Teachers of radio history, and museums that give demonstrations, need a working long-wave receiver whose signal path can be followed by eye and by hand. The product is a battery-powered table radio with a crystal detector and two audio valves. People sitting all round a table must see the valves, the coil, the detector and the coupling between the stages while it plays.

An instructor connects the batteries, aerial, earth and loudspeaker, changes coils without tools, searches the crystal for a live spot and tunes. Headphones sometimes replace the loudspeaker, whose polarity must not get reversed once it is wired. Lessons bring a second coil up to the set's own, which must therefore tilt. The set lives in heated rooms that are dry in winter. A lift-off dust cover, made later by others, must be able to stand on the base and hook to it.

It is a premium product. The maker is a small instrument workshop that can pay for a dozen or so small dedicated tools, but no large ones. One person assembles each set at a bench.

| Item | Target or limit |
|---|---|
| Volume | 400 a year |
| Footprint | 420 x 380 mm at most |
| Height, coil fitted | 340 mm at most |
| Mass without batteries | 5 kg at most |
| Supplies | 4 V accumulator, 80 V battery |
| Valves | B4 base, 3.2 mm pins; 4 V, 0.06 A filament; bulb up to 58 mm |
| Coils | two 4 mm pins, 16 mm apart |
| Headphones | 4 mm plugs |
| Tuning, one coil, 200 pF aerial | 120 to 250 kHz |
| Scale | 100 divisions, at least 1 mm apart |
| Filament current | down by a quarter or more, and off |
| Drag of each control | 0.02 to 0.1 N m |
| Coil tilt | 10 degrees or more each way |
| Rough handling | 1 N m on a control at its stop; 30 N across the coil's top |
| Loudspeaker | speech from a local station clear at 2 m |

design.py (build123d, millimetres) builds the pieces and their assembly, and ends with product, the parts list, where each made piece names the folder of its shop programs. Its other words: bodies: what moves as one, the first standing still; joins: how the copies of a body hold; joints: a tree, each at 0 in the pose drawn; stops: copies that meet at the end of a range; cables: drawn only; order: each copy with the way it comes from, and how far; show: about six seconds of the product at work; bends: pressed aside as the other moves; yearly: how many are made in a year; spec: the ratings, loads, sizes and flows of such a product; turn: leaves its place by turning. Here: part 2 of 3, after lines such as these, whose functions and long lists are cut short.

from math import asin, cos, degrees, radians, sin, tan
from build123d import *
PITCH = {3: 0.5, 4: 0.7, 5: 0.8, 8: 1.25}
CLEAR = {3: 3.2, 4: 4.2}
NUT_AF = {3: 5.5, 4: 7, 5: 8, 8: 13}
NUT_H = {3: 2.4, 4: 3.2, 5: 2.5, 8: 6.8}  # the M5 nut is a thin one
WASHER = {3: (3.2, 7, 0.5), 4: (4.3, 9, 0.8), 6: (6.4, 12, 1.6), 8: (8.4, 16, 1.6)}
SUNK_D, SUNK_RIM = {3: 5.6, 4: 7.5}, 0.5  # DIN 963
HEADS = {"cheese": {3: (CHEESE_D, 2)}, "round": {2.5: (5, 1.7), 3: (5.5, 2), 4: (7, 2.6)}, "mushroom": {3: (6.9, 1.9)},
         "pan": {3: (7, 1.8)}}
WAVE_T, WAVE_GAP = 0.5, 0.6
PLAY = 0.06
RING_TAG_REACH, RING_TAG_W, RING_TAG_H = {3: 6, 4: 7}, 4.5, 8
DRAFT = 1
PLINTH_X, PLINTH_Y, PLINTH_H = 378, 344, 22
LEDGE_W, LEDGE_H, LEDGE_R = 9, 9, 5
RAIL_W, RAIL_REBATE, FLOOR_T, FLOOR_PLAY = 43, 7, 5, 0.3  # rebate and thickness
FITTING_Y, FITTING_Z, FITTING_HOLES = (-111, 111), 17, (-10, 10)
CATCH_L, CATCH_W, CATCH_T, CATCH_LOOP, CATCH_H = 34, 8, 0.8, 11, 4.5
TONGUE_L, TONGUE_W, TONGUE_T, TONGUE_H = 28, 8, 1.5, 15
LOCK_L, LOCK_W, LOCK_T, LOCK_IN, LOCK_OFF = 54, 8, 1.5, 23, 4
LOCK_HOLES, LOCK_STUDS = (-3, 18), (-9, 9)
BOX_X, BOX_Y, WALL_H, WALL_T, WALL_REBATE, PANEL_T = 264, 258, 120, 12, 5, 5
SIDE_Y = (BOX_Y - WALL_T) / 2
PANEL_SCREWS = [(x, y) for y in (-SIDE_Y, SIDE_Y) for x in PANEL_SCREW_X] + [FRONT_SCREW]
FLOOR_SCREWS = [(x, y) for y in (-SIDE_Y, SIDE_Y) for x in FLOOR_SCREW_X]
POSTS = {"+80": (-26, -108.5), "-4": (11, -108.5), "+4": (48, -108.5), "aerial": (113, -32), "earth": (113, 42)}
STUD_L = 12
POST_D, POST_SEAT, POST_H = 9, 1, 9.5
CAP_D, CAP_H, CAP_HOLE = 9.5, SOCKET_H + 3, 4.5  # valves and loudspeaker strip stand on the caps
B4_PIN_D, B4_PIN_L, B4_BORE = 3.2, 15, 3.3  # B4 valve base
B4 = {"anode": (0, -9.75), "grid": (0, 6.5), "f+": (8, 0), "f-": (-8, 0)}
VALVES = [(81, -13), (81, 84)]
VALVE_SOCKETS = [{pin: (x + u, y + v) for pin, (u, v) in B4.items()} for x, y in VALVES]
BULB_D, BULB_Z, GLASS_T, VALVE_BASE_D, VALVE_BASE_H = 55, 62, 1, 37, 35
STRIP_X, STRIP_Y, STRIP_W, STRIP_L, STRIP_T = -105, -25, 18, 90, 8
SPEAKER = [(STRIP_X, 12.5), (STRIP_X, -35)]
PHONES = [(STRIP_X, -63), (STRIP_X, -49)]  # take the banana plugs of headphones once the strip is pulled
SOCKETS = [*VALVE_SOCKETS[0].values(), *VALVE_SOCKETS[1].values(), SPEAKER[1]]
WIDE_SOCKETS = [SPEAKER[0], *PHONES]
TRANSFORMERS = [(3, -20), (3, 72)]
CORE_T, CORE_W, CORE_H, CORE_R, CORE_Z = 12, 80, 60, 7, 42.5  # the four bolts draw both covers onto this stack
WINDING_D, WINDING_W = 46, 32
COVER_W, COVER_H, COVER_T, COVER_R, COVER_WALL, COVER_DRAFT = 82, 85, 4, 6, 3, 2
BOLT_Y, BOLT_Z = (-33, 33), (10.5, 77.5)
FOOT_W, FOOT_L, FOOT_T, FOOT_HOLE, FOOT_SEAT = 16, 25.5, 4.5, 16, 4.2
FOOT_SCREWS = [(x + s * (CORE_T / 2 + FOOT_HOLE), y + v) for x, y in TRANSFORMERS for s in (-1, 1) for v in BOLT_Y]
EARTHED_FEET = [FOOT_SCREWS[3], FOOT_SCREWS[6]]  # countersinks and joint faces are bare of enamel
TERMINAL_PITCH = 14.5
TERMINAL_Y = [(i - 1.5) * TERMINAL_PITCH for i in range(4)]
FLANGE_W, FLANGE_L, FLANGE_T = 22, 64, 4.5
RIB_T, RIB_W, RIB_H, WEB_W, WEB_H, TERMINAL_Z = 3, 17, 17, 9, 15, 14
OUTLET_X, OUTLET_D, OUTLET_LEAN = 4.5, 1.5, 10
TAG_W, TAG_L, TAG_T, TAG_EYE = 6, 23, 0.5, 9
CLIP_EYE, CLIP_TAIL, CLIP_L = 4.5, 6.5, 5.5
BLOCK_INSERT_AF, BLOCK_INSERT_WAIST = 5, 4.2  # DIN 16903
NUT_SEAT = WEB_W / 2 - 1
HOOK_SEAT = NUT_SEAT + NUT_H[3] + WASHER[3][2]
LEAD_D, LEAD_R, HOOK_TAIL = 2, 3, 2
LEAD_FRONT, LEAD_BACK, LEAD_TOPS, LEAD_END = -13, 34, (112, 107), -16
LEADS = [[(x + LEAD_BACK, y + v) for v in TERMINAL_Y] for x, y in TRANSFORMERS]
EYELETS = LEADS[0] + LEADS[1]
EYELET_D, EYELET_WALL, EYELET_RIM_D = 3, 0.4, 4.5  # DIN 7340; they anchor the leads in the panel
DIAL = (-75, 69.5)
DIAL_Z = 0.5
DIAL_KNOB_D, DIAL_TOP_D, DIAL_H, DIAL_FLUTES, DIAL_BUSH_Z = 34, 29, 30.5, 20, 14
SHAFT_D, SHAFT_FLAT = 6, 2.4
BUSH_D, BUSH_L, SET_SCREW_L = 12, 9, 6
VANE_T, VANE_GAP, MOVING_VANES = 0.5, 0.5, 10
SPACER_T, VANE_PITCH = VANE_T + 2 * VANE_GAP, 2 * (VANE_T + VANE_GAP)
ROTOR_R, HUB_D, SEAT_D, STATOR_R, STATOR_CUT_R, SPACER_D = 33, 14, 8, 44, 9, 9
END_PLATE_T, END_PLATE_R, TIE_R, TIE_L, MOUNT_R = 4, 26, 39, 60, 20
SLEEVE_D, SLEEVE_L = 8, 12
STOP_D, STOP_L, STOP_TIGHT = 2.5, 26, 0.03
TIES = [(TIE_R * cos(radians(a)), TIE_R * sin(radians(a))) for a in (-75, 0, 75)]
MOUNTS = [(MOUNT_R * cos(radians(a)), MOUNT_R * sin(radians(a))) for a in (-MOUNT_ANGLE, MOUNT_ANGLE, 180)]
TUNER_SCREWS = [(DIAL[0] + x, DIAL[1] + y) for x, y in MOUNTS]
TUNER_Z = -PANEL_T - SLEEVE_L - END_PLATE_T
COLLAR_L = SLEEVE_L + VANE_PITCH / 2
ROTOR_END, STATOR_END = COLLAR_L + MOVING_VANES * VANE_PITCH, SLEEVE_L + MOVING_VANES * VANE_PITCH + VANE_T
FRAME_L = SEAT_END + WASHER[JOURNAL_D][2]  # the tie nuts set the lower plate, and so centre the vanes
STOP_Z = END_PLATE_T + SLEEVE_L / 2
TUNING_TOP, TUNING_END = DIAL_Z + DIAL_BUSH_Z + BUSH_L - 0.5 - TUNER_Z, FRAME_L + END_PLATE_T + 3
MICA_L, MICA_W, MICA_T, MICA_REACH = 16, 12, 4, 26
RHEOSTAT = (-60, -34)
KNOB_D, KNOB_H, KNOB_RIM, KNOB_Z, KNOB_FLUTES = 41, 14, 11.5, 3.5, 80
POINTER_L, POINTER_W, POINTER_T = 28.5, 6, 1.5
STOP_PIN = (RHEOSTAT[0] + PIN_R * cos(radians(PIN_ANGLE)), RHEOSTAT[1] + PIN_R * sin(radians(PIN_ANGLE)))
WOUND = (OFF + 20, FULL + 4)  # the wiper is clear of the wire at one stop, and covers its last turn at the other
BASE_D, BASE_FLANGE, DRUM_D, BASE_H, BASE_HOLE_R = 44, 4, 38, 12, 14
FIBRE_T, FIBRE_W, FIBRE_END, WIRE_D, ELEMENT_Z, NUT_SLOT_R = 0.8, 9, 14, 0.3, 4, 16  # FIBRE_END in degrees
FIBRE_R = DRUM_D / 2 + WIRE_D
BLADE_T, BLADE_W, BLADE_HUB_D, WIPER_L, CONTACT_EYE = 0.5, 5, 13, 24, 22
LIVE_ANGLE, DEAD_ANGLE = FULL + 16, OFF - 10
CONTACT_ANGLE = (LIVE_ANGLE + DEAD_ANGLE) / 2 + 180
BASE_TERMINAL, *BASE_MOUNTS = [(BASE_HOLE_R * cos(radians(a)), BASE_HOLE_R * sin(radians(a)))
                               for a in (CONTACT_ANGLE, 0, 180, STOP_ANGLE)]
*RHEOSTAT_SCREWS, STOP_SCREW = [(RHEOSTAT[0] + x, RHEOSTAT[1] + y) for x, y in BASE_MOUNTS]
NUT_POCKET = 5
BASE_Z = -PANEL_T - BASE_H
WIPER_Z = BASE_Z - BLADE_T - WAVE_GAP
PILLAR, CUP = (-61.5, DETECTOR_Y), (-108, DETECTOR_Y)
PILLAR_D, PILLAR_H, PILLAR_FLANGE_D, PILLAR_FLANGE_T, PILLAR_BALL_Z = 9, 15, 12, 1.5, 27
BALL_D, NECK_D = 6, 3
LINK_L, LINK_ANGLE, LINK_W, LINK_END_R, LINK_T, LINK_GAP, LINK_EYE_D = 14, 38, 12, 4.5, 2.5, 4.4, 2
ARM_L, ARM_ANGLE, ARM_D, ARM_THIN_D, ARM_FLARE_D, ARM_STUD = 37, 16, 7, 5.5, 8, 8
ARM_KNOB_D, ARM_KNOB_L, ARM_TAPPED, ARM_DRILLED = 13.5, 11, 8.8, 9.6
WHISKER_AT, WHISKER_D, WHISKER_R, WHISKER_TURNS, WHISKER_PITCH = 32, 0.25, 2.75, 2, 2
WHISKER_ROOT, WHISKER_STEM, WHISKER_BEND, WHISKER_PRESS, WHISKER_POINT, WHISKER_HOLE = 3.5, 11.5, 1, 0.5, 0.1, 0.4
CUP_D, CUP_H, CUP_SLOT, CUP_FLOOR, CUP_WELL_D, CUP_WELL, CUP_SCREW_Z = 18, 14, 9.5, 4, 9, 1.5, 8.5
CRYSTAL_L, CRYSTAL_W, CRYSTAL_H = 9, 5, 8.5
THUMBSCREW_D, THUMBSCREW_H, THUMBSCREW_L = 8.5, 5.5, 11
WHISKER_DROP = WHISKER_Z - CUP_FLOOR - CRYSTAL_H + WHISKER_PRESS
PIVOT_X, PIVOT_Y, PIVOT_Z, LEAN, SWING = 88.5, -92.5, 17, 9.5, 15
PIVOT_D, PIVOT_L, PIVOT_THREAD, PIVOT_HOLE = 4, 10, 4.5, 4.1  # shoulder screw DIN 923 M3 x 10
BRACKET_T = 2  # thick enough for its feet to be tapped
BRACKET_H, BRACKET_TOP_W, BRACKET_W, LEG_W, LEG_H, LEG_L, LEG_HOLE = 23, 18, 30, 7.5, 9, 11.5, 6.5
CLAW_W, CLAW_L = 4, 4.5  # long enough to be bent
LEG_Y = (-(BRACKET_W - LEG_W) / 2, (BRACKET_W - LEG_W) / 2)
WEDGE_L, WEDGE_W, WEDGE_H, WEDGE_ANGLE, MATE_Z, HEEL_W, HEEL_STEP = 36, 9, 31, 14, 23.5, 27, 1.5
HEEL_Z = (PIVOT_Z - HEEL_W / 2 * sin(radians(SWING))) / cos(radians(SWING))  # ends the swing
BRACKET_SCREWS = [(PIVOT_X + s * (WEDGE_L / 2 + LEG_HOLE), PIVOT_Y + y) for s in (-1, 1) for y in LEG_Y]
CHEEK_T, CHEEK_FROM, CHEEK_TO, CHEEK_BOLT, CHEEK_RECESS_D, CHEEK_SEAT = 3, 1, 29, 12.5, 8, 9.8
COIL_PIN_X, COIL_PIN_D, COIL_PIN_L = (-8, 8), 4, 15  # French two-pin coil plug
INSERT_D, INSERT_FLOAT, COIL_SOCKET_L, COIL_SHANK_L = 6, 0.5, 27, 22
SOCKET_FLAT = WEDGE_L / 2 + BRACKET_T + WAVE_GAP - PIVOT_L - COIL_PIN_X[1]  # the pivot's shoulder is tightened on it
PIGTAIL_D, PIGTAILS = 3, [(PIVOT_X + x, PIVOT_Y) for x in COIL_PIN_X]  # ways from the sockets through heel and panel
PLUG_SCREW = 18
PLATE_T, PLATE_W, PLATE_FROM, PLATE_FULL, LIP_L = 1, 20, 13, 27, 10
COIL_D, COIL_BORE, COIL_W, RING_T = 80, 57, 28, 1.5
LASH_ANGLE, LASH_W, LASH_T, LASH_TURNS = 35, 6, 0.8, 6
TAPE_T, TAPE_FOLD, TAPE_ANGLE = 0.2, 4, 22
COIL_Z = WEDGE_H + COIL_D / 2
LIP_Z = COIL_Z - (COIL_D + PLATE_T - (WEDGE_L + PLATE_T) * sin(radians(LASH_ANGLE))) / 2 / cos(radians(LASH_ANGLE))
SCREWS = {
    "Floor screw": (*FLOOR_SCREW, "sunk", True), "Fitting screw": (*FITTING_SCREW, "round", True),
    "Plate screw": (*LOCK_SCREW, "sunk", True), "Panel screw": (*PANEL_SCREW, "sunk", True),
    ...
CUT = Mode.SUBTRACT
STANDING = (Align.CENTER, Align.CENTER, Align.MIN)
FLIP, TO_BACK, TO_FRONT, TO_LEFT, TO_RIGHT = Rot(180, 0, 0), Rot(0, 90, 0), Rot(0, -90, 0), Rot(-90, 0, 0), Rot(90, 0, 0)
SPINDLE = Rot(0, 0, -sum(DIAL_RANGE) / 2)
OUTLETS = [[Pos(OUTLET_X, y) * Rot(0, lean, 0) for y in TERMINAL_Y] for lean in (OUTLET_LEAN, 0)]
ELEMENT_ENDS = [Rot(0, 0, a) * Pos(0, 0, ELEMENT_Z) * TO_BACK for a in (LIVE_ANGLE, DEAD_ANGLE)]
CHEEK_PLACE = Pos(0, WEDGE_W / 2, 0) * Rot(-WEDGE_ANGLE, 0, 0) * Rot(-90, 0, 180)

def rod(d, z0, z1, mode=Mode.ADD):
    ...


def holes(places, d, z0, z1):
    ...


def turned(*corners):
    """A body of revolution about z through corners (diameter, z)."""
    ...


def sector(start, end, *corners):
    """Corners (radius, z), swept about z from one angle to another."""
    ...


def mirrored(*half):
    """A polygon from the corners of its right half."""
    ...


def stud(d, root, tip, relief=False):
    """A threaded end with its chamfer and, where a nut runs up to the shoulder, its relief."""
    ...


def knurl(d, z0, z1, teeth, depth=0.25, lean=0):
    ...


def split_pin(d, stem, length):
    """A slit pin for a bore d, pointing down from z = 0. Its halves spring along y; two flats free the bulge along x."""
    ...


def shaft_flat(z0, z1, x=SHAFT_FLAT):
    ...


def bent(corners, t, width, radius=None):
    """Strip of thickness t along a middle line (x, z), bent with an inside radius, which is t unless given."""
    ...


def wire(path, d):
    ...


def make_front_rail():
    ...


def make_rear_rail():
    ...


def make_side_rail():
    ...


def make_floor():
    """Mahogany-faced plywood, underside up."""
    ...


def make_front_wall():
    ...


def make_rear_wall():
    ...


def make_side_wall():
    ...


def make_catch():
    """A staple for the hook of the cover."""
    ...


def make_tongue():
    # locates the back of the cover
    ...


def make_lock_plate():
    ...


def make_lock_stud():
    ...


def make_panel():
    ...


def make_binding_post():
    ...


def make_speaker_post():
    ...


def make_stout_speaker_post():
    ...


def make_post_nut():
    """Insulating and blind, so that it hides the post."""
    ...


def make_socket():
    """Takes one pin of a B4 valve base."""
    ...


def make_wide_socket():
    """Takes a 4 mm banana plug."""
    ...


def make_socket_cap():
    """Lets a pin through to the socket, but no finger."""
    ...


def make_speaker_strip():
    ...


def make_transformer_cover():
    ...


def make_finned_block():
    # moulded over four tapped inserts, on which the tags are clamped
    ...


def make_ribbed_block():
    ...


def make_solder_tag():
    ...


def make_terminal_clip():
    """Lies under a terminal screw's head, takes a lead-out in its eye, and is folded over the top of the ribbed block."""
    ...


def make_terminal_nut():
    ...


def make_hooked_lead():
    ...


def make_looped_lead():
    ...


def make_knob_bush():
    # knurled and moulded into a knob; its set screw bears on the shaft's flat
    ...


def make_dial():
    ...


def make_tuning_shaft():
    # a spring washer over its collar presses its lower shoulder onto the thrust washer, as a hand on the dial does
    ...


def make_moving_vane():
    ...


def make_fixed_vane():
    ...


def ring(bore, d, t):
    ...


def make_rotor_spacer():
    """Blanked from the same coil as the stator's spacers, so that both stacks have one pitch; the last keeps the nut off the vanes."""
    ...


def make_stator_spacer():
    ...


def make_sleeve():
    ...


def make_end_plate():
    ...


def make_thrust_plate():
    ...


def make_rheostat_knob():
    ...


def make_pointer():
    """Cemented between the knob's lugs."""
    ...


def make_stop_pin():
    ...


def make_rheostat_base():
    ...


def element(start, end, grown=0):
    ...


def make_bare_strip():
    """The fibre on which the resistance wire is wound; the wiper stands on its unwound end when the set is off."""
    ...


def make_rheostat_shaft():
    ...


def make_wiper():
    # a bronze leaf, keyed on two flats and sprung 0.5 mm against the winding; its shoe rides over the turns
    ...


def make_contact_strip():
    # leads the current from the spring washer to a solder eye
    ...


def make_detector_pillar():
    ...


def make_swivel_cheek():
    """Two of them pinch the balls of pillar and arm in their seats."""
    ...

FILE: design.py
def make_detector_arm():
    with BuildPart() as p:
        with BuildSketch(Plane.XZ):
            with BuildLine():
                Polyline((ARM_D / 2, 13), (ARM_THIN_D / 2, WHISKER_AT + 2), (ARM_FLARE_D / 2, ARM_L - 1), (ARM_FLARE_D / 2, ARM_L),
                         (0, ARM_L), (0, 0), (NECK_D / 2, 0), (NECK_D / 2, 5))
                TangentArc((ARM_D / 2, 13), (NECK_D / 2, 5), tangent=(0, -1))
            make_face()
        revolve(axis=Axis.Z)
        Sphere(BALL_D / 2)
        stud(3, ARM_L, ARM_L + ARM_STUD, relief=True)
        holes([Pos(0, 0, WHISKER_AT) * TO_LEFT], 2, -ARM_D, ARM_D)  # the whisker is soldered through this hole
        holes([Pos(0, 0, WHISKER_AT) * TO_FRONT], WHISKER_HOLE, 0, ARM_D)
    return p.part


def make_arm_knob():
    with BuildPart() as p:
        rod(ARM_KNOB_D, 0, ARM_KNOB_L)
        chamfer(p.edges().filter_by(GeomType.CIRCLE), 0.5)
        rod(3, 0, ARM_TAPPED, CUT)
        rod(3 - PITCH[3], 0, ARM_DRILLED, CUT)
        knurl(ARM_KNOB_D, 0, ARM_KNOB_L, 30)
    return p.part


def whisker_path():
    """Hangs from the arm at z = 0. Pressed 0.5 mm, its coil gives about 0.02 N."""
    root = Vector(0, 0, -WHISKER_ROOT).rotate(Axis.Y, ARM_ANGLE)
    foot = root - Vector(0, 0, WHISKER_STEM)
    with BuildLine() as path:
        coil = Helix(WHISKER_PITCH, WHISKER_TURNS * WHISKER_PITCH, WHISKER_R, direction=(0, 0, -1), mode=Mode.PRIVATE)
        coil = coil.rotate(Axis.Z, Vector(-1, 0).get_signed_angle(coil @ 0))
        coil = coil.translate(foot + (coil % 0) * 1.5 * WHISKER_BEND - coil @ 0)
        knee = coil @ 1 + (coil % 1) * 1.5 * WHISKER_BEND
        FilletPolyline((0, 0, 0), root, foot, coil @ 0, radius=WHISKER_BEND)
        add(coil)
        FilletPolyline(coil @ 1, knee, (knee.X, knee.Y, -WHISKER_DROP), radius=WHISKER_BEND)
    return path.wire()


def make_whisker():
    with BuildPart() as p:
        add(wire(whisker_path(), WHISKER_D))
        chamfer(p.faces().sort_by(Axis.Z)[0].edges(), WHISKER_POINT)
    return p.part


def make_crystal_cup():
    with BuildPart() as p:
        rod(CUP_D, 0, CUP_H)
        stud(4, 0, -STUD_L)
        with Locations((0, 0, CUP_FLOOR)):
            Box(CUP_D, CUP_SLOT, CUP_H, align=STANDING, mode=CUT)
        rod(CUP_WELL_D, CUP_FLOOR - CUP_WELL, CUP_H, CUT)
        holes([Pos(0, 0, CUP_SCREW_Z) * TO_RIGHT], 4, 0, CUP_D)
    return p.part


def make_thumbscrew():
    with BuildPart() as p:
        rod(THUMBSCREW_D, 0, THUMBSCREW_H)
        stud(4, 0, -THUMBSCREW_L)
    return p.part


# Coil holder and coil: holder and plug are drawn from the face on which they meet

def wedge_half(z):
    return WEDGE_W / 2 + z * tan(radians(WEDGE_ANGLE))


def wedge(heel, depth, screw_z, screw_d):
    """A tapered block with two seats for inserts, a screw hole into each, and a hole for the cheeks' bolt."""
    with BuildPart() as p:
        with BuildSketch(Plane.YZ):
            mirrored((wedge_half(0), 0), (wedge_half(WEDGE_H), WEDGE_H), *heel)
        extrude(amount=WEDGE_L / 2, both=True)
        holes([(x, 0) for x in COIL_PIN_X], INSERT_D + 0.1, 0, depth + INSERT_FLOAT)
        holes([Pos(0, 0, screw_z) * way for way in (TO_BACK, TO_FRONT)], screw_d, 3, WEDGE_L)
        holes([Pos(0, 0, CHEEK_BOLT) * TO_LEFT], CLEAR[3], -WEDGE_L, WEDGE_L)
    return p.part


def make_coil_holder():
    with BuildPart() as p:
        add(wedge([(HEEL_W / 2, MATE_Z + HEEL_Z)], COIL_SOCKET_L, MATE_Z, PIVOT_HOLE))
        with Locations(*[Pos(x, 0, COIL_SOCKET_L + INSERT_FLOAT) * FLIP for x in COIL_PIN_X]):
            CounterSinkHole(PIGTAIL_D / 2, INSERT_D / 2, counter_sink_angle=118)
        with Locations((0, 0, WEDGE_H)), GridLocations(WEDGE_L, 0, 2, 1):  # the heel clears the bends of the brackets' claws
            Box(2 * HEEL_STEP, 2 * HEEL_W, HEEL_Z, align=STANDING, mode=CUT)
    return p.part


def make_coil_plug():
    return wedge([], COIL_SHANK_L, PLUG_SCREW, CLEAR[3])


def make_coil_cheek():
    """Lies on a flank of holder or plug; the floor of its recess is square to the bolt."""
    seat = CHEEK_PLACE.inverse() * Pos(0, CHEEK_SEAT, CHEEK_BOLT) * TO_LEFT
    with BuildPart() as recess:
        with BuildSketch(), Locations((0, seat.position.Y)):
            SlotOverall(CHEEK_RECESS_D + 1, CHEEK_RECESS_D, rotation=90)
        extrude(amount=CHEEK_T, taper=-2 * DRAFT)
        split(bisect_by=Plane(seat))
    with BuildPart() as p:
        with BuildSketch(), Locations((0, CHEEK_FROM)):
            Rectangle(WEDGE_L - 0.6, CHEEK_TO - CHEEK_FROM, align=(Align.CENTER, Align.MIN))
        extrude(amount=CHEEK_T, taper=DRAFT)
        add(recess.part, mode=CUT)
        holes([(0, seat.position.Y - 0.3)], 4, 0, CHEEK_T)
    return p.part


def make_coil_socket():
    with BuildPart() as p:
        rod(INSERT_D, 0, COIL_SOCKET_L)
        rod(COIL_PIN_D, 0, COIL_PIN_L + 1, CUT)
        holes([Pos(0, 0, MATE_Z) * TO_BACK], 3, -INSERT_D, INSERT_D)
        shaft_flat(2 * MATE_Z - COIL_SOCKET_L, COIL_SOCKET_L, SOCKET_FLAT)
    return p.part


def make_coil_pin():
    with BuildPart() as p:
        rod(INSERT_D, 0, COIL_SHANK_L)
        with Locations(Rot(0, 0, 90)):  # springs toward the other pin, and is stiff the way the coil swings
            split_pin(COIL_PIN_D, COIL_PIN_D - 0.1, COIL_PIN_L)
        holes([Pos(0, 0, PLUG_SCREW) * TO_BACK], 3, -INSERT_D, INSERT_D)
    return p.part


def bracket_outline(low):
    """The bracket seen along the pivot, its legs running down to low."""
    with BuildSketch() as s:
        mirrored((BRACKET_W / 2, low), (BRACKET_W / 2, LEG_H), (BRACKET_TOP_W / 2, BRACKET_H))
        with Locations((0, low)):
            SlotCenterToCenter(2 * (2 * BRACKET_T - low), BRACKET_W - 2 * LEG_W, rotation=90, mode=CUT)
    return s.sketch

def make_coil_bracket():
    """Carries one pivot of the holder; two claws back up its heel at the ends of the swing."""
    t = BRACKET_T
    side = BRACKET_W / 2 + 1.5 * t
    with BuildPart() as p:
        add(bent([(t / 2, BRACKET_H), (t / 2, t / 2), (LEG_L, t / 2)], t, BRACKET_W))
        extrude(Plane.YZ * bracket_outline(0), amount=LEG_L, mode=Mode.INTERSECT)
        with Locations((0, 0, LEG_H - CLAW_W / 2)), Locations(TO_LEFT, TO_RIGHT):
            add(bent([(t / 2, LEG_Y[1]), (t / 2, side), (-CLAW_L, side)], t, CLAW_W))
        holes([Pos(0, 0, PIVOT_Z) * TO_BACK], PIVOT_HOLE, 0, t)
        holes([(LEG_HOLE, y) for y in LEG_Y], 3, 0, t)  # tapped for screws from under the panel
    return p.part


def plate_outline(high):
    with BuildSketch() as s:
        mirrored((PLATE_W / 2, PLATE_FROM), (COIL_W / 2, PLATE_FULL), (COIL_W / 2, high))
        with Locations((0, PLUG_SCREW)):
            Circle(CLEAR[3] / 2, mode=CUT)
    return s.sketch


def make_plug_plate():
    """Joins one end of the winding to a pin; the coil is lashed to its lip."""
    knee = Vector(PLATE_T / 2, LIP_Z)
    with BuildPart() as p:
        add(bent([(knee.X, PLATE_FROM), knee, knee + Vector(LIP_L, 0).rotate(Axis.Z, LASH_ANGLE)], PLATE_T, COIL_W))
        extrude(Plane.YZ * plate_outline(LIP_Z + LIP_L), amount=2 * LIP_L, mode=Mode.INTERSECT)
    return p.part


def make_coil_ring():
    return ring(COIL_BORE - 2 * RING_T, COIL_BORE - 0.1, COIL_W)

# Bought parts

def make_honeycomb_winding():
    with BuildPart() as cell:
        with BuildSketch(Plane.YZ):
            Polygon((3.2, 0), (0, 1.2), (-3.2, 0), (0, -1.2), align=None)
        extrude(amount=1.5, both=True)
    with BuildPart() as p:
        add(ring(COIL_BORE, COIL_D, COIL_W))
        with Locations((0, 0, -0.5), (0, 0, COIL_W - 0.5)):  # the layers
            add([ring(d, d + 1, 1) for d in range(COIL_BORE + 3, COIL_D - 3, 3)], mode=CUT)
        rows, around = 14, 30
        with Locations(*[Pos(0, 0, row * COIL_W / rows) * Rot(0, 0, (i + row / 2 + 0.25) * 360 / around) * Pos(COIL_D / 2, 0, 0)
                         for row in range(1, rows) for i in range(around)]):  # the crossed turns
            add(cell.part, mode=CUT)
    return p.part


def make_lashing():
    deep = (COIL_D - COIL_BORE) / 2 + RING_T + PLATE_T + 0.2
    with BuildPart() as turn:
        with BuildSketch(Plane.YZ):
            RectangleRounded(COIL_W + 2 * LASH_T, deep + 2 * LASH_T, 1.5 * LASH_T)
        extrude(amount=LASH_W / LASH_TURNS / 2, taper=25, both=True)
        Box(LASH_W, COIL_W, deep, mode=CUT)
    with BuildPart() as p:
        with Locations((0, 0, -COIL_D / 2 - PLATE_T + deep / 2)), GridLocations(LASH_W / LASH_TURNS, 0, LASH_TURNS, 1):
            add(turn.part)
    return p.part


def make_coil_tape():
    """Covers the inner end of the winding, which comes down across its face."""
    bore, rim, t = COIL_BORE / 2 - RING_T, COIL_D / 2 - 0.5, TAPE_T
    return sector(90 - TAPE_ANGLE, 90 + TAPE_ANGLE, (bore - t, -t), (rim, -t), (rim, 0), (bore, 0), (bore, TAPE_FOLD), (bore - t, TAPE_FOLD))


def make_valve_base():
    with BuildPart() as p:
        add(turned((VALVE_BASE_D, 0), (VALVE_BASE_D + 2, 1), (VALVE_BASE_D + 2, 10), (VALVE_BASE_D + 1, 11),
                   (VALVE_BASE_D + 1, VALVE_BASE_H)))
        with Locations(*B4.values()):
            split_pin(B4_BORE, B4_PIN_D, B4_PIN_L)
    return p.part


def make_valve_bulb():
    with BuildPart() as p:
        for inset, mode in ((0, Mode.ADD), (GLASS_T, CUT)):
            r = BULB_D / 2 - inset
            with BuildSketch(Plane.XZ):
                with BuildLine():
                    crown = CenterArc((0, BULB_Z), r, 90, -122)
                    Polyline(crown @ 1, (VALVE_BASE_D / 2 - 1 - inset, VALVE_BASE_H + 2),
                             (VALVE_BASE_D / 2 - 1 - inset, VALVE_BASE_H), (0, VALVE_BASE_H), crown @ 0)
                make_face()
            revolve(axis=Axis.Z, mode=mode)
    return p.part


def make_valve_electrodes():
    # stem, supports and the lying anode round grid and filament
    with BuildPart() as p:
        add(turned((20, VALVE_BASE_H), (12, VALVE_BASE_H + 5), (12, BULB_Z - 12)))
        with Locations((-4, 0), (4, 0)):
            rod(1.2, BULB_Z - 12, BULB_Z)
        with Locations(Pos(0, 0, BULB_Z) * TO_BACK):
            rod(10, -7.5, 7.5)
            rod(9, -7.5, 7.5, CUT)
    return p.part


def make_wound_core():
    with BuildPart() as p:
        Cylinder(WINDING_D / 2, WINDING_W, rotation=(90, 0, 0))
        fillet(p.edges().filter_by(GeomType.CIRCLE), 3)
        with BuildSketch(Plane.YZ):
            RectangleRounded(CORE_W, CORE_H, CORE_R)
            with Locations((0, BOLT_Z[0] - CORE_Z)):  # the lower bolts lie in notches of the laminations, and place them
                Rectangle(2 * BOLT_Y[1] - CLEAR[4], CLEAR[4])
        extrude(amount=CORE_T / 2, both=True)
    return p.part


def make_block_insert():
    with BuildPart() as p:
        with BuildSketch():
            RegularPolygon(BLOCK_INSERT_AF / 2, 6, major_radius=False, rotation=90)
        extrude(amount=FLANGE_T)
        rod(2 * BLOCK_INSERT_AF, FLANGE_T / 3, 2 * FLANGE_T / 3, CUT)
        rod(BLOCK_INSERT_WAIST, 0, FLANGE_T)
        rod(3, 0, FLANGE_T, CUT)
    return p.part


def make_resistance_winding():
    with BuildPart() as p:
        add(element(*WOUND, WIRE_D))
        add(element(DEAD_ANGLE, LIVE_ANGLE), mode=CUT)
    return p.part


def make_galena():
    """A cleaved lump that sits in the cup's well, against the far jaw."""
    with BuildPart() as p:
        with Locations((1, (CUP_SLOT - CRYSTAL_W) / 2)):
            Box(CRYSTAL_L, CRYSTAL_W, CRYSTAL_H, align=STANDING)
            chamfer(p.edges(), 0.8)
            with Locations(Pos(-3, 0, 6.5) * Rot(20, 30, 10), Pos(3.5, 0, 5.5) * Rot(35, 10, 30), Pos(-3.5, 0, 3) * Rot(10, 40, 35)):
                Box(3, 2.5, 3)
        rod(CUP_WELL_D - 0.4, -CUP_WELL, 0.5)
    return p.part


def make_mica_capacitor():
    with BuildPart() as p:
        with Locations((12, 0, 0)):
            Box(14, TERMINAL_PITCH + 8, 4)
        with GridLocations(0, TERMINAL_PITCH, 1, 2):
            with Locations((2, 0, 0)):
                Box(9, 5, 0.5)
            rod(LEAD_D + 0.1, -1, 1, CUT)
    return p.part


def make_eyelet():
    with BuildPart() as p:
        rod(EYELET_D, -PANEL_T, 0)
        for z in (0, -PANEL_T - EYELET_WALL):
            rod(EYELET_RIM_D, z, z + EYELET_WALL)
        rod(EYELET_D - 2 * EYELET_WALL, -2 * PANEL_T, PANEL_T, CUT)
    return p.part


def make_ring_tag(d, reach):
    with BuildPart() as p:
        add(bent([(0, TAG_T / 2), (reach, TAG_T / 2), (reach, RING_TAG_H)], TAG_T, RING_TAG_W))
        rod(WASHER[d][1], 0, TAG_T)
        rod(WASHER[d][0], 0, TAG_T, CUT)
        holes([Pos(reach, 0, RING_TAG_H - RING_TAG_W / 2) * TO_BACK], RING_TAG_W - 2, -1, 1)
    return p.part


def make_aerial_capacitor():
    # one lug is clamped on the aerial post, and the other takes the wires
    with BuildPart() as p:
        add(make_ring_tag(4, MICA_REACH))
        with Locations((RING_TAG_REACH[4] + MICA_L / 2, 0)):
            Box(MICA_L, MICA_W, MICA_T, align=STANDING)
    return p.part


def make_screw(d, length, head, wood=False):
    """A slotted screw with a round, mushroom, cheese, pan or sunk head."""
    across, top = (2 * d if wood else SUNK_D[d], 0) if head == "sunk" else HEADS[head][d]
    with BuildPart() as p:
        add(turned((d, 0), (d, 1.2 * d - length), (0.2, -length)) if wood else turned((d, 0), (d, 0.4 - length), (d - 0.8, -length)))
        if head == "sunk":
            add(turned((across, 0), (d, (d - across) / 2)))
        else:
            rod(across, 0, top)
            fillet(p.edges().sort_by(Axis.Z)[-1], 0.3 if head in ("cheese", "pan") else 0.9 * top)
        with Locations((0, 0, top)):
            Box(0.22 * d, across, 0.6 * d, mode=CUT)
    return p.part


def make_pivot_screw():
    with BuildPart() as p:
        add(make_screw(3, PIVOT_L + PIVOT_THREAD, "pan"))
        rod(PIVOT_D - PLAY / 2, -PIVOT_L, 0)
    return p.part


def make_nut(d):
    with BuildPart() as p:
        with BuildSketch():
            RegularPolygon(NUT_AF[d] / 2, 6, major_radius=False)
        extrude(amount=NUT_H[d])
        rod(d, 0, NUT_H[d], CUT)
    return p.part


def make_pin(d, z0, z1):
    with BuildPart() as p:
        rod(d, z0, z1)
        chamfer(p.edges().filter_by(GeomType.CIRCLE), 0.1 * d)
    return p.part


# Places

def deck(place, z=0):
    """A place on the panel, z above its face."""
    return Pos(*place, PLINTH_H + WALL_H + PANEL_T + z)


def under(places):
    return [deck(place, -PANEL_T) * FLIP for place in places]


def tagged(place, angle, z=0):
    """A solder tag, z under the panel, whose tail points the way of the angle."""
    return deck(place, -PANEL_T - z) * Rot(0, 0, angle) * FLIP


def up(z):
    return Pos(0, 0, z)


def both(place):
    return [place, place * Rot(0, 0, 180)]


FRONT, REAR = (Rot(0, 0, a) * Pos(0, -PLINTH_X / 2) for a in (-90, 90))
FITTINGS = [edge * Pos(y, LEDGE_W, FITTING_Z) * TO_RIGHT for edge in (FRONT, REAR) for y in FITTING_Y]
LOCK = Pos(LOCK_IN - PLINTH_X / 2, 0, PLINTH_H)
POST_PLACES = [deck(p) for p in POSTS.values()] + [deck(p, CAP_H + STRIP_T) for p in SPEAKER]
COVERS = [deck(p) * Rot(0, 0, a) * TO_RIGHT * up(CORE_T / 2) for p in TRANSFORMERS for a in (-90, 90)]
SIDE_TERMINALS = [deck(TRANSFORMERS[0], COVER_H + TERMINAL_Z) * Pos(0, y) * TO_FRONT for y in TERMINAL_Y]
TOP_TERMINALS = [deck(TRANSFORMERS[1], COVER_H) * Pos(0, y) for y in TERMINAL_Y]
TUNER = deck(DIAL, TUNER_Z)
ROTOR = [TUNER * SPINDLE * Rot(0, 0, 90) * FLIP * up(COLLAR_L + i * VANE_PITCH) for i in range(MOVING_VANES)]
TUNER_END = TUNER * up(-FRAME_L - END_PLATE_T)
BUSHES = [deck(DIAL, DIAL_Z + DIAL_BUSH_Z) * SPINDLE, deck(RHEOSTAT, KNOB_Z)]
BASE = deck(RHEOSTAT, BASE_Z)
LINK = deck(PILLAR, PILLAR_BALL_Z) * Rot(0, LINK_ANGLE, 0) * Pos(-LINK_L / 2, 0)
ARM = LINK * Pos(-LINK_L / 2, 0) * Rot(0, ARM_ANGLE - LINK_ANGLE, 0) * TO_FRONT
PIVOT = deck((PIVOT_X, PIVOT_Y), PIVOT_Z)
PLUG = PIVOT * Rot(-LEAN, 0, 0) * up(MATE_Z)
WEDGES = [PLUG * Rot(0, 180, 0), PLUG]
COIL = PLUG * up(COIL_Z)
STUDS = {**POSTS, "pillar": PILLAR, "cup": CUP}
AERIAL_LUG = tagged(POSTS["aerial"], -105, WASHER[4][2])
TAGS = {
    4: {**{name: tagged(STUDS[name], angle, WASHER[4][2])
           for name, angle in (("+80", 90), ("-4", 90), ("+4", 90), ("earth", 180), ("pillar", 0), ("cup", 0))},
        **{f"frame {n}": tagged(p, 180) for n, p in enumerate(EARTHED_FEET, 1)},
        "stator": TUNER_END * Pos(*TIES[0], -NUT_H[4]) * Rot(0, 0, -90) * FLIP,
        "rotor": TUNER_END * Pos(*MOUNTS[0]) * FLIP},
    3: {**{f"{pin} {n}": tagged(pins[pin], angle)
           for n, pins in enumerate(VALVE_SOCKETS, 1) for pin, angle in zip(B4, (-90, 90, 0, 180))},
        **{name: tagged(p, 0) for name, p in zip(("speaker -", "speaker +", "phones -", "phones +"), SPEAKER + PHONES)},
        "coil foot": tagged(BRACKET_SCREWS[1], 0, WASHER[3][2]), "coil top": tagged(BRACKET_SCREWS[3], 180, WASHER[3][2]),
        "winding": BASE * ELEMENT_ENDS[0] * up(FIBRE_R + FIBRE_T) * Rot(0, 0, 90)}}


# Wiring under the panel; the anode battery's minus shares the +4 post

def at(place):
    return list(place.position)


def along(place):
    return list(Plane(place).z_dir)


UP, DOWN, FORE, AFT, LEFT, RIGHT = [0, 0, 1], [0, 0, -1], [-1, 0, 0], [1, 0, 0], [0, 1, 0], [0, -1, 0]


def link(a, b, depth, colour):
    """A sleeved wire, soldered to two tags or leads, that runs so far under the panel."""
    a, b = at(ENDS[a]), at(ENDS[b])
    way = Vector(b[0] - a[0], b[1] - a[1]).normalized()
    low = deck((0, 0), -depth).position.Z
    run = [(a, DOWN), ([*a[:2], low + 4], DOWN), (list(Vector(*a[:2], low) + 4 * way), list(way)),
           (list(Vector(*b[:2], low) - 4 * way), list(way)), ([*b[:2], low + 4], UP), (b, UP)]
    return {"d": 1.5, "finish": f"{colour} rubber", "through": [["frame", *point] for point in run]}


def flex(*through, d=0.8, finish="copper"):
    return {"d": d, "finish": finish, "through": [[body, at(place), way] for body, place, way in through]}


ENDS = {
    **{name: place * Pos(RING_TAG_REACH[d], 0, RING_TAG_H - 1) for d, tags in TAGS.items() for name, place in tags.items()},
    **{f"{name} {n}": deck(p, LEAD_END) for n, ends in enumerate(LEADS, 1) for name, p in zip(("in", "return", "bias", "out"), ends)},
    "aerial capacitor": AERIAL_LUG * Pos(MICA_REACH, 0, RING_TAG_H - 1),
    "wiper": BASE * Rot(0, 0, CONTACT_ANGLE) * Pos(CONTACT_EYE + OUTLET_D / 2, 0, -BLADE_T)}
CABLES = [
    # the aerial reaches coil and tuner, which lie in parallel, through its series capacitor
    link("aerial capacitor", "coil top", 22, "yellow"), link("aerial capacitor", "stator", 94, "yellow"),
    link("earth", "coil foot", 46, "green"), link("frame 2", "rotor", 86, "green"),
    # pigtails carry the current past the rotor's bearings and the holder's pivots
    flex(("rotor", TUNER * up(-TUNING_END), DOWN), ("frame", ENDS["rotor"], UP)),
    *[flex(*[("holder", WEDGES[0] * Pos(-x, 0, z), along(WEDGES[0])) for z in (COIL_SOCKET_L, MATE_Z + HEEL_Z)],
           ("frame", deck(p, -PANEL_T), DOWN), ("frame", ENDS[name], UP))
      for x, p, name in zip(COIL_PIN_X, PIGTAILS, ("coil foot", "coil top"))],
    # the batteries and both transformers' frames are earthed
    link("earth", "+4", 54, "green"), link("earth", "frame 2", 42, "green"), link("frame 2", "frame 1", 22, "green"),
    # crystal and first primary
    link("stator", "cup", 90, "yellow"), link("pillar", "in 1", 26, "yellow"), link("return 1", "frame 1", 30, "green"),
    # the two stages, loudspeaker and headphones
    link("out 1", "grid 1", 24, "white"), link("anode 1", "in 2", 36, "blue"),
    link("out 2", "grid 2", 24, "white"), link("anode 2", "speaker -", 102, "blue"),
    link("+80", "return 2", 72, "red"), link("+80", "speaker +", 46, "red"),
    link("speaker -", "phones -", 54, "blue"), link("speaker +", "phones +", 20, "red"),
    link("bias 2", "bias 1", 80, "black"), link("bias 1", "-4", 42, "black"),
    # filaments in parallel, the rheostat in their negative lead; its wire's tail is soldered to its tag
    link("+4", "f+ 1", 28, "brown"), link("f+ 1", "f+ 2", 22, "brown"), link("f- 2", "f- 1", 30, "black"),
    link("f- 1", "winding", 62, "black"), link("wiper", "-4", 36, "black"),
    flex(("frame", BASE * Rot(0, 0, WOUND[1]) * Pos(FIBRE_R + FIBRE_T + WIRE_D / 2, 0, ELEMENT_Z), along(TAGS[3]["winding"] * TO_BACK)),
         ("frame", TAGS[3]["winding"] * Pos(-3, 0, TAG_T), along(TAGS[3]["winding"] * TO_BACK)), d=WIRE_D, finish="nickel"),
    # lead-outs of the transformers, which are sleeved, and of the coil
    *[flex(("frame", deck(p, CORE_Z + 20) * Pos(CORE_T / 2 + 3, y / 2), UP),
           ("frame", deck(p, CORE_Z + CORE_H / 2 + 2) * Pos(CORE_T / 2 + 1, y / 2), FORE),
           *[("frame", deck(p, COVER_H) * outlet * up(h), along(outlet)) for h in (0, FLANGE_T - 1)],
           ("frame", deck(p, COVER_H + z) * Pos(OUTLET_X + TAG_T, y), UP), finish="yellow rubber")
      for p, outlets, z in zip(TRANSFORMERS, OUTLETS, (TERMINAL_Z - CLIP_EYE, FLANGE_T + TAG_T))
      for y, outlet in zip(TERMINAL_Y, outlets)],
    *[flex(("coil", end * Pos(WEDGE_L / 2 - 5, 0, WEDGE_H + 2.2), along(end * TO_BACK)),
           ("coil", end * Pos(WEDGE_L / 2, 0, WEDGE_H + 1), along(end * TO_BACK))) for end in both(PLUG)]]

if __name__ == "__main__":
    side_rail, side_wall, catch, tongue, lock_stud = make_side_rail(), make_side_wall(), make_catch(), make_tongue(), make_lock_stud()
    binding_post, post_nut, socket, wide_socket = make_binding_post(), make_post_nut(), make_socket(), make_wide_socket()
    cover, core, sleeve, tag = make_transformer_cover(), make_wound_core(), make_sleeve(), make_solder_tag()
    terminal_nut, hooked_lead, looped_lead = make_terminal_nut(), make_hooked_lead(), make_looped_lead()
    socket_cap, bush, moving_vane, fixed_vane = make_socket_cap(), make_knob_bush(), make_moving_vane(), make_fixed_vane()
    rotor_spacer, stator_spacer, swivel_cheek = make_rotor_spacer(), make_stator_spacer(), make_swivel_cheek()
    bracket, coil_cheek, coil_socket, coil_pin = make_coil_bracket(), make_coil_cheek(), make_coil_socket(), make_coil_pin()

    plug_plate, lashing, eyelet, clip, insert = make_plug_plate(), make_lashing(), make_eyelet(), make_terminal_clip(), make_block_insert()
    valve_base, bulb, electrodes = make_valve_base(), make_valve_bulb(), make_valve_electrodes()
    nut3, nut4, washer3, washer4 = make_nut(3), make_nut(4), ring(*WASHER[3]), ring(*WASHER[4])
    wave3, wave4, wave6, wave8 = (ring(*WASHER[d][:2], WAVE_GAP if d == SHAFT_D else WAVE_T) for d in WASHER)
    tag3, tag4 = (make_ring_tag(d, reach) for d, reach in RING_TAG_REACH.items())
    set_screw, pivot_screw = make_pin(3, -SET_SCREW_L, 0), make_pivot_screw()
    screw = {name: make_screw(*size) for name, size in SCREWS.items()}

    assembly = Compound(children=[
        FRONT * make_front_rail(),  # Front rail-1
        REAR * make_rear_rail(),  # Rear rail-1
        *[side * Pos(0, -PLINTH_Y / 2) * side_rail for side in both(up(0))],  # Side rail
        up(PLINTH_H) * FLIP * make_floor(),  # Floor-1
        Pos(-BOX_X / 2, 0, PLINTH_H) * Rot(0, 0, -90) * make_front_wall(),  # Front wall-1
        Pos(BOX_X / 2, 0, PLINTH_H) * Rot(0, 0, 90) * make_rear_wall(),  # Rear wall-1
        *[side * Pos(0, -SIDE_Y) * side_wall for side in both(up(PLINTH_H))],  # Side wall
        *[Pos(*p, PLINTH_H - FLOOR_T) * FLIP * screw["Floor screw"] for p in FLOOR_SCREWS],  # Floor screw
        *[place * catch for place in FITTINGS[:2]],  # Catch
        *[place * tongue for place in FITTINGS[2:]],  # Tongue
        *[place * Pos(v, 0, t) * screw["Fitting screw"]
          for place, t in zip(FITTINGS, 2 * [CATCH_T] + 2 * [TONGUE_T]) for v in FITTING_HOLES],  # Fitting screw
        LOCK * make_lock_plate(),  # Lock plate-1
        *[LOCK * Pos(0, y, LOCK_T) * lock_stud for y in LOCK_STUDS],  # Lock stud
        *[LOCK * Pos(0, y, LOCK_T) * screw["Plate screw"] for y in LOCK_HOLES],  # Plate screw
        deck((0, 0)) * make_panel(),  # Panel-1
        *[deck(p) * screw["Panel screw"] for p in PANEL_SCREWS],  # Panel screw

        *[place * binding_post for place in POST_PLACES[:5]],  # Binding post
        POST_PLACES[5] * make_stout_speaker_post(),  # Stout speaker post-1
        POST_PLACES[6] * make_speaker_post(),  # Speaker post-1
        *[place * up(POST_SEAT) * post_nut for place in POST_PLACES],  # Post nut
        *[place * washer4 for place in under(STUDS.values())],  # Panel washer
        *[place * tag4 for place in TAGS[4].values()],  # Ring tag
        AERIAL_LUG * make_aerial_capacitor(),  # Aerial capacitor-1
        AERIAL_LUG * up(TAG_T) * wave4,  # Lock washer-1
        *[place * up(WASHER[4][2] + TAG_T + WAVE_T * (name == "aerial")) * nut4
          for name, place in zip(STUDS, under(STUDS.values()))],  # Panel nut
        *[deck(p) * socket for p in SOCKETS],  # Socket
        *[deck(p) * wide_socket for p in WIDE_SOCKETS],  # Wide socket
        *[deck(p) * socket_cap for p in SOCKETS + WIDE_SOCKETS],  # Socket cap
        *[place * tag3 for place in TAGS[3].values()],  # Small ring tag
        *[place * up(TAG_T) * nut3 for place in under(SOCKETS + WIDE_SOCKETS)],  # Small panel nut
        deck(STOP_PIN, -PANEL_T) * FLIP * nut3,  # Small panel nut-13
        deck((STRIP_X, STRIP_Y), CAP_H) * make_speaker_strip(),  # Speaker strip-1
        *[deck(p, CAP_H) * make_nut(5) for p in SPEAKER],  # Strip nut
        *[deck(p, CAP_H) * valve_base for p in VALVES],  # Valve base
        *[deck(p, CAP_H) * bulb for p in VALVES],  # Valve bulb
        *[deck(p, CAP_H) * electrodes for p in VALVES],  # Valve electrodes

        *[deck(p, CORE_Z) * core for p in TRANSFORMERS],  # Wound core
        *[place * cover for place in COVERS],  # Transformer cover
        *[place * Pos(y, BOLT_Z[1], -WAVE_T) * wave4 for place in COVERS[::2] for y in BOLT_Y],  # Block washer
        *[place * Pos(y, z, COVER_T) * screw["Cover bolt"] for place in COVERS[::2] for y in BOLT_Y for z in BOLT_Z],  # Cover bolt
        *[place * Pos(y, z, COVER_T) * nut4 for place in COVERS[1::2] for y in BOLT_Y for z in BOLT_Z],  # Cover nut
        *[deck(p, FOOT_SEAT) * screw["Foot screw"] for p in FOOT_SCREWS],  # Foot screw
        *[deck(p, -PANEL_T - TAG_T * (p in EARTHED_FEET)) * FLIP * nut4 for p in FOOT_SCREWS],  # Foot nut
        deck(TRANSFORMERS[0], COVER_H) * make_ribbed_block(),  # Ribbed block-1
        *[place * up(-WEB_W / 2 - TAG_T) * clip for place in SIDE_TERMINALS],  # Terminal clip
        *[place * up(-WEB_W / 2 - TAG_T) * FLIP * screw["Terminal screw"] for place in SIDE_TERMINALS],  # Terminal screw
        *[place * up(NUT_SEAT) * nut3 for place in SIDE_TERMINALS],  # Block nut
        *[place * up(NUT_SEAT + NUT_H[3]) * washer3 for place in SIDE_TERMINALS],  # Terminal washer
        *[place * up(HOOK_SEAT + LEAD_D) * terminal_nut for place in SIDE_TERMINALS],  # Terminal nut
        *[deck(TRANSFORMERS[0]) * Pos(0, y) * hooked_lead for y in TERMINAL_Y],  # Hooked lead
        deck(TRANSFORMERS[1], COVER_H) * make_finned_block(),  # Finned block-1
        *[place * up(FLANGE_T) * tag for place in TOP_TERMINALS],  # Solder tag
        *[place * up(FLANGE_T + TAG_T + LEAD_D) * screw["Tag screw"] for place in TOP_TERMINALS],  # Tag screw
        *[place * insert for place in TOP_TERMINALS],  # Block insert
        *[deck(TRANSFORMERS[1]) * Pos(0, y) * looped_lead for y in TERMINAL_Y],  # Looped lead
        deck(LEADS[0][0], LEAD_END + 4) * Pos(0, TERMINAL_PITCH / 2) * make_mica_capacitor(),  # Mica capacitor-1
        *[deck(p) * eyelet for p in EYELETS],  # Eyelet

        deck(DIAL, DIAL_Z) * SPINDLE * make_dial(),  # Dial-1
        *[place * bush for place in BUSHES],  # Knob bush
        *[place * Pos(SHAFT_FLAT + SET_SCREW_L, 0, BUSH_L / 2) * TO_BACK * set_screw for place in BUSHES],  # Set screw
        TUNER * SPINDLE * make_tuning_shaft(),  # Tuning shaft-1
        TUNER * SPINDLE * Pos(-SHAFT_D / 2, 0, STOP_Z) * TO_BACK * make_pin(STOP_D, 0, STOP_L),  # Stop dowel-1
        *[place * moving_vane for place in ROTOR],  # Moving vane
        *[place * up(VANE_T) * rotor_spacer for place in ROTOR],  # Rotor spacer
        TUNER * FLIP * up(ROTOR_END) * wave8,  # Rotor washer-1
        TUNER * FLIP * up(ROTOR_END + WAVE_T) * make_nut(SEAT_D),  # Rotor nut-1
        *[TUNER * FLIP * up(SLEEVE_L + i * VANE_PITCH) * fixed_vane for i in range(MOVING_VANES + 1)],  # Fixed vane
        *[TUNER * Pos(*p) * FLIP * up(SLEEVE_L + i * VANE_PITCH + VANE_T) * stator_spacer
          for i in range(MOVING_VANES) for p in TIES],  # Stator spacer
        TUNER * make_end_plate(),  # End plate-1
        TUNER_END * make_thrust_plate(),  # Thrust plate-1
        *[TUNER * Pos(*p, -SLEEVE_L) * sleeve for p in TIES],  # Sleeve
        *[TUNER * Pos(*p, END_PLATE_T) * sleeve for p in MOUNTS],  # Sleeve
        *[TUNER * Pos(*p, END_PLATE_T) * screw["Tie bolt"] for p in TIES],  # Tie bolt
        *[TUNER * Pos(*p, -z) * FLIP * nut4 for z in (STATOR_END, FRAME_L - NUT_H[4], FRAME_L + END_PLATE_T) for p in TIES],  # Tie nut
        *[deck(p, -SUNK_RIM) * screw["Tuner screw"] for p in TUNER_SCREWS],  # Tuner screw
        *[TUNER * Pos(*p) * FLIP * nut4 for p in MOUNTS],  # Tuner nut
        TUNER * Pos(*MOUNTS[0], -FRAME_L) * screw["Pigtail screw"],  # Pigtail screw-1
        *[TAGS[4][name] * up(TAG_T) * nut4 for name in ("rotor", "stator")],  # Tuner nut
        TUNER * up(-FRAME_L) * washer4,  # Thrust washer-1
        TUNER * FLIP * wave6,  # Spring washer-1

        deck(RHEOSTAT, KNOB_Z) * make_rheostat_knob(),  # Rheostat knob-1
        deck(RHEOSTAT, KNOB_Z - POINTER_T) * make_pointer(),  # Pointer-1
        deck(STOP_PIN) * make_stop_pin(),  # Stop pin-1
        deck(RHEOSTAT) * make_rheostat_shaft(),  # Rheostat shaft-1
        BASE * make_rheostat_base(),  # Rheostat base-1
        BASE * make_resistance_winding(),  # Resistance winding-1
        BASE * make_bare_strip(),  # Bare strip-1
        BASE * Rot(0, 0, CONTACT_ANGLE) * FLIP * make_contact_strip(),  # Contact strip-1
        BASE * FLIP * up(BLADE_T) * wave6,  # Spring washer-2
        deck(RHEOSTAT, WIPER_Z) * FLIP * make_wiper(),  # Wiper-1
        deck(RHEOSTAT, WIPER_Z - BLADE_T) * FLIP * washer4,  # Wiper washer-1
        deck(RHEOSTAT, WIPER_Z - BLADE_T - WASHER[4][2]) * FLIP * nut4,  # Wiper nut-1
        BASE * ELEMENT_ENDS[1] * up(FIBRE_R + FIBRE_T) * wave3,  # Small lock washer-1
        *[BASE * end * up(FIBRE_R + FIBRE_T + TAG_T) * screw["Element screw"] for end in ELEMENT_ENDS],  # Element screw
        BASE * Pos(*BASE_TERMINAL, -BLADE_T) * FLIP * screw["Element screw"],  # Element screw-3
        *[BASE * end * up(NUT_SLOT_R) * FLIP * nut3 for end in ELEMENT_ENDS],  # Base nut
        BASE * Pos(*BASE_TERMINAL, BASE_H - NUT_POCKET) * nut3,  # Base nut-3
        *[deck(p, -SUNK_RIM) * screw["Base screw"] for p in RHEOSTAT_SCREWS],  # Base screw
        deck(STOP_SCREW) * screw["Stop screw"],  # Stop screw-1
        *[BASE * Pos(*p, NUT_POCKET) * FLIP * nut3 for p in BASE_MOUNTS],  # Base nut

        deck(PILLAR) * make_detector_pillar(),  # Detector pillar-1
        *[side * TO_LEFT * up(-LINK_GAP / 2) * swivel_cheek for side in both(LINK)],  # Swivel cheek
        LINK * TO_RIGHT * up(LINK_GAP / 2 + LINK_T) * wave3,  # Swivel washer-1
        LINK * TO_LEFT * up(LINK_GAP / 2 + LINK_T) * screw["Swivel screw"],  # Swivel screw-1
        *[LINK * TO_RIGHT * up(z) * nut3 for z in (LINK_GAP / 2 + LINK_T + WAVE_T, -LINK_GAP / 2)],  # Swivel nut
        ARM * make_detector_arm(),  # Detector arm-1
        ARM * up(ARM_L) * make_arm_knob(),  # Arm knob-1
        Pos((ARM * up(WHISKER_AT)).position) * make_whisker(),  # Whisker-1
        deck(CUP) * make_crystal_cup(),  # Crystal cup-1
        deck(CUP, CUP_FLOOR) * make_galena(),  # Galena-1
        deck(CUP, CUP_SCREW_Z) * TO_RIGHT * up(THUMBSCREW_L + CRYSTAL_W - CUP_SLOT / 2) * make_thumbscrew(),  # Thumbscrew-1

        *[end * Pos(WEDGE_L / 2, 0, -PIVOT_Z) * bracket for end in both(PIVOT)],  # Coil bracket
        *[place * washer3 for place in under(BRACKET_SCREWS)],  # Bracket washer
        *[place * up(WASHER[3][2]) * wave3 for place in under(BRACKET_SCREWS[::2])],  # Small lock washer
        *[place * up(WASHER[3][2] + TAG_T) * screw["Bracket screw"] for place in under(BRACKET_SCREWS)],  # Bracket screw
        *[end * TO_BACK * up(WEDGE_L / 2 + BRACKET_T) * wave4 for end in both(PIVOT)],  # Pivot washer
        *[end * TO_BACK * up(WEDGE_L / 2 + BRACKET_T + WAVE_GAP) * pivot_screw for end in both(PIVOT)],  # Pivot screw
        WEDGES[0] * make_coil_holder(),  # Coil holder-1

        *[end * Pos(COIL_PIN_X[1], 0) * coil_socket for end in both(WEDGES[0])],  # Coil socket
        PLUG * make_coil_plug(),  # Coil plug-1
        *[PLUG * Pos(x, 0) * coil_pin for x in COIL_PIN_X],  # Coil pin
        *[side * CHEEK_PLACE * coil_cheek for place in WEDGES for side in both(place)],  # Coil cheek
        *[place * up(CHEEK_BOLT) * TO_LEFT * up(CHEEK_SEAT) * screw["Cheek bolt"] for place in WEDGES],  # Cheek bolt
        *[place * up(CHEEK_BOLT) * TO_RIGHT * up(CHEEK_SEAT) * nut3 for place in WEDGES],  # Cheek nut
        *[end * Pos(WEDGE_L / 2, 0) * plug_plate for end in both(PLUG)],  # Plug plate
        *[end * up(PLUG_SCREW) * TO_BACK * up(WEDGE_L / 2 + PLATE_T) * screw["Plug screw"] for end in both(PLUG)],  # Plug screw

        COIL * TO_LEFT * up(-COIL_W / 2) * make_honeycomb_winding(),  # Honeycomb winding-1
        COIL * TO_LEFT * up(-COIL_W / 2) * make_coil_ring(),  # Coil ring-1
        COIL * TO_LEFT * up(-COIL_W / 2) * make_coil_tape(),  # Coil tape-1
        *[end * Rot(0, -LASH_ANGLE, 0) * lashing for end in both(COIL)],  # Lashing
    ])


# The product

def made(material, finish, *names, **more):
    return {n: {"folder": n.lower().replace(" ", "_"), "material": material, "finish": finish, **more} for n in names}


def bought(what, *names, finish="nickel", **more):
    return {n: {"bought": what, "finish": finish, **more} for n in names}


def thread(d, start, end, male=True, pitch=None):
    start, end = ([0, 0, v] if isinstance(v, (int, float)) else v for v in (start, end))
    return {"male": male, "d": d, "pitch": pitch or PITCH[d], "from": start, "to": end}


def slotted(name, d, length, head, wood=False):
    finish = {"Panel screw": "nickel", "Plug screw": "blackened brass"}.get(name, "brass" if wood else "nickel")
    if wood and head == "sunk":
        return bought(f"WOOD {d}x{length}", name, finish=finish)[name]
    kind = f"wood screw {d}x{length}" if wood else f"screw M{d}x{length}"
    return bought(f"slotted {head.replace('sunk', 'countersunk')} head {kind}", name, finish=finish, material="brass",
                  threads=[thread(d, -d / 2 * (head == "sunk"), -length, pitch=-0.45 * d if wood else None)])[name]


def copies(name, *numbers):
    return [f"{name}-{n}" for n in numbers or [1]]


def put(way, travel, name, *numbers):
    return {"put": [name] if name[0] == "@" else copies(name, *numbers), "from": way, "travel": travel}


def group(name, start, *steps):
    return {"group": name, "steps": [{"put": [start]}, *steps]}


def transformer(n):
    four = range(4 * n - 3, 4 * n + 1)
    return group(f"transformer {n}", f"Transformer cover-{2 * n}", put(FORE, 50, "Wound core", n), put(UP, 130, f"@block {n}"),
                 put(FORE, 40, "Block washer", 2 * n - 1, 2 * n), put(FORE, 40, "Transformer cover", 2 * n - 1),
                 put(FORE, 50, "Cover bolt", *four), put(AFT, 40, "Cover nut", *four))


def cheeks(n):
    ways = along(WEDGES[n - 1] * TO_LEFT), along(WEDGES[n - 1] * TO_RIGHT)
    return [put(ways[0], 30, "Coil cheek", 2 * n - 1), put(ways[1], 30, "Coil cheek", 2 * n),
            put(ways[0], 40, "Cheek bolt", n), put(ways[1], 20, "Cheek nut", n)]


def joint(name, kind, on, moves, place, **more):
    return {"name": name, "type": kind, "on": on, "moves": moves, "at": at(place), "axis": along(place), **more}


VALVE = "triode valve, silvered blue bulb, B4 base, 4 V 0.06 A filament, 80 V anode"
PIECES = {
    **made("mahogany", "#74302c mahogany", "Front rail", "Rear rail", "Side rail", "Front wall", "Rear wall", "Side wall"),
    **made("plywood", "#74302c mahogany", "Floor"),
    **made("phenolic laminate", "#2a2e33 plastic", "Panel", "Speaker strip"),
    **made("phenolic laminate", "black plastic", "End plate", "Thrust plate", "Coil holder", "Coil plug", "Coil ring",
           "Post nut", "Socket cap"),
    **made("phenolic laminate", "#3c2c2a plastic", "Arm knob"),
    **made("bakelite", "#241c1c plastic", "Dial"),
    **made("bakelite", "black plastic", "Rheostat knob", "Rheostat base", "Finned block", "Ribbed block", "Coil cheek"),
    **made("aluminium A356", "black paint", "Transformer cover"),
    **made("aluminium 5052-H32", "aluminium", "Moving vane", "Fixed vane", "Rotor spacer", "Stator spacer"),
    **made("brass C360", "nickel", "Binding post", "Terminal nut", "Socket", "Wide socket", "Stop pin", "Thumbscrew"),
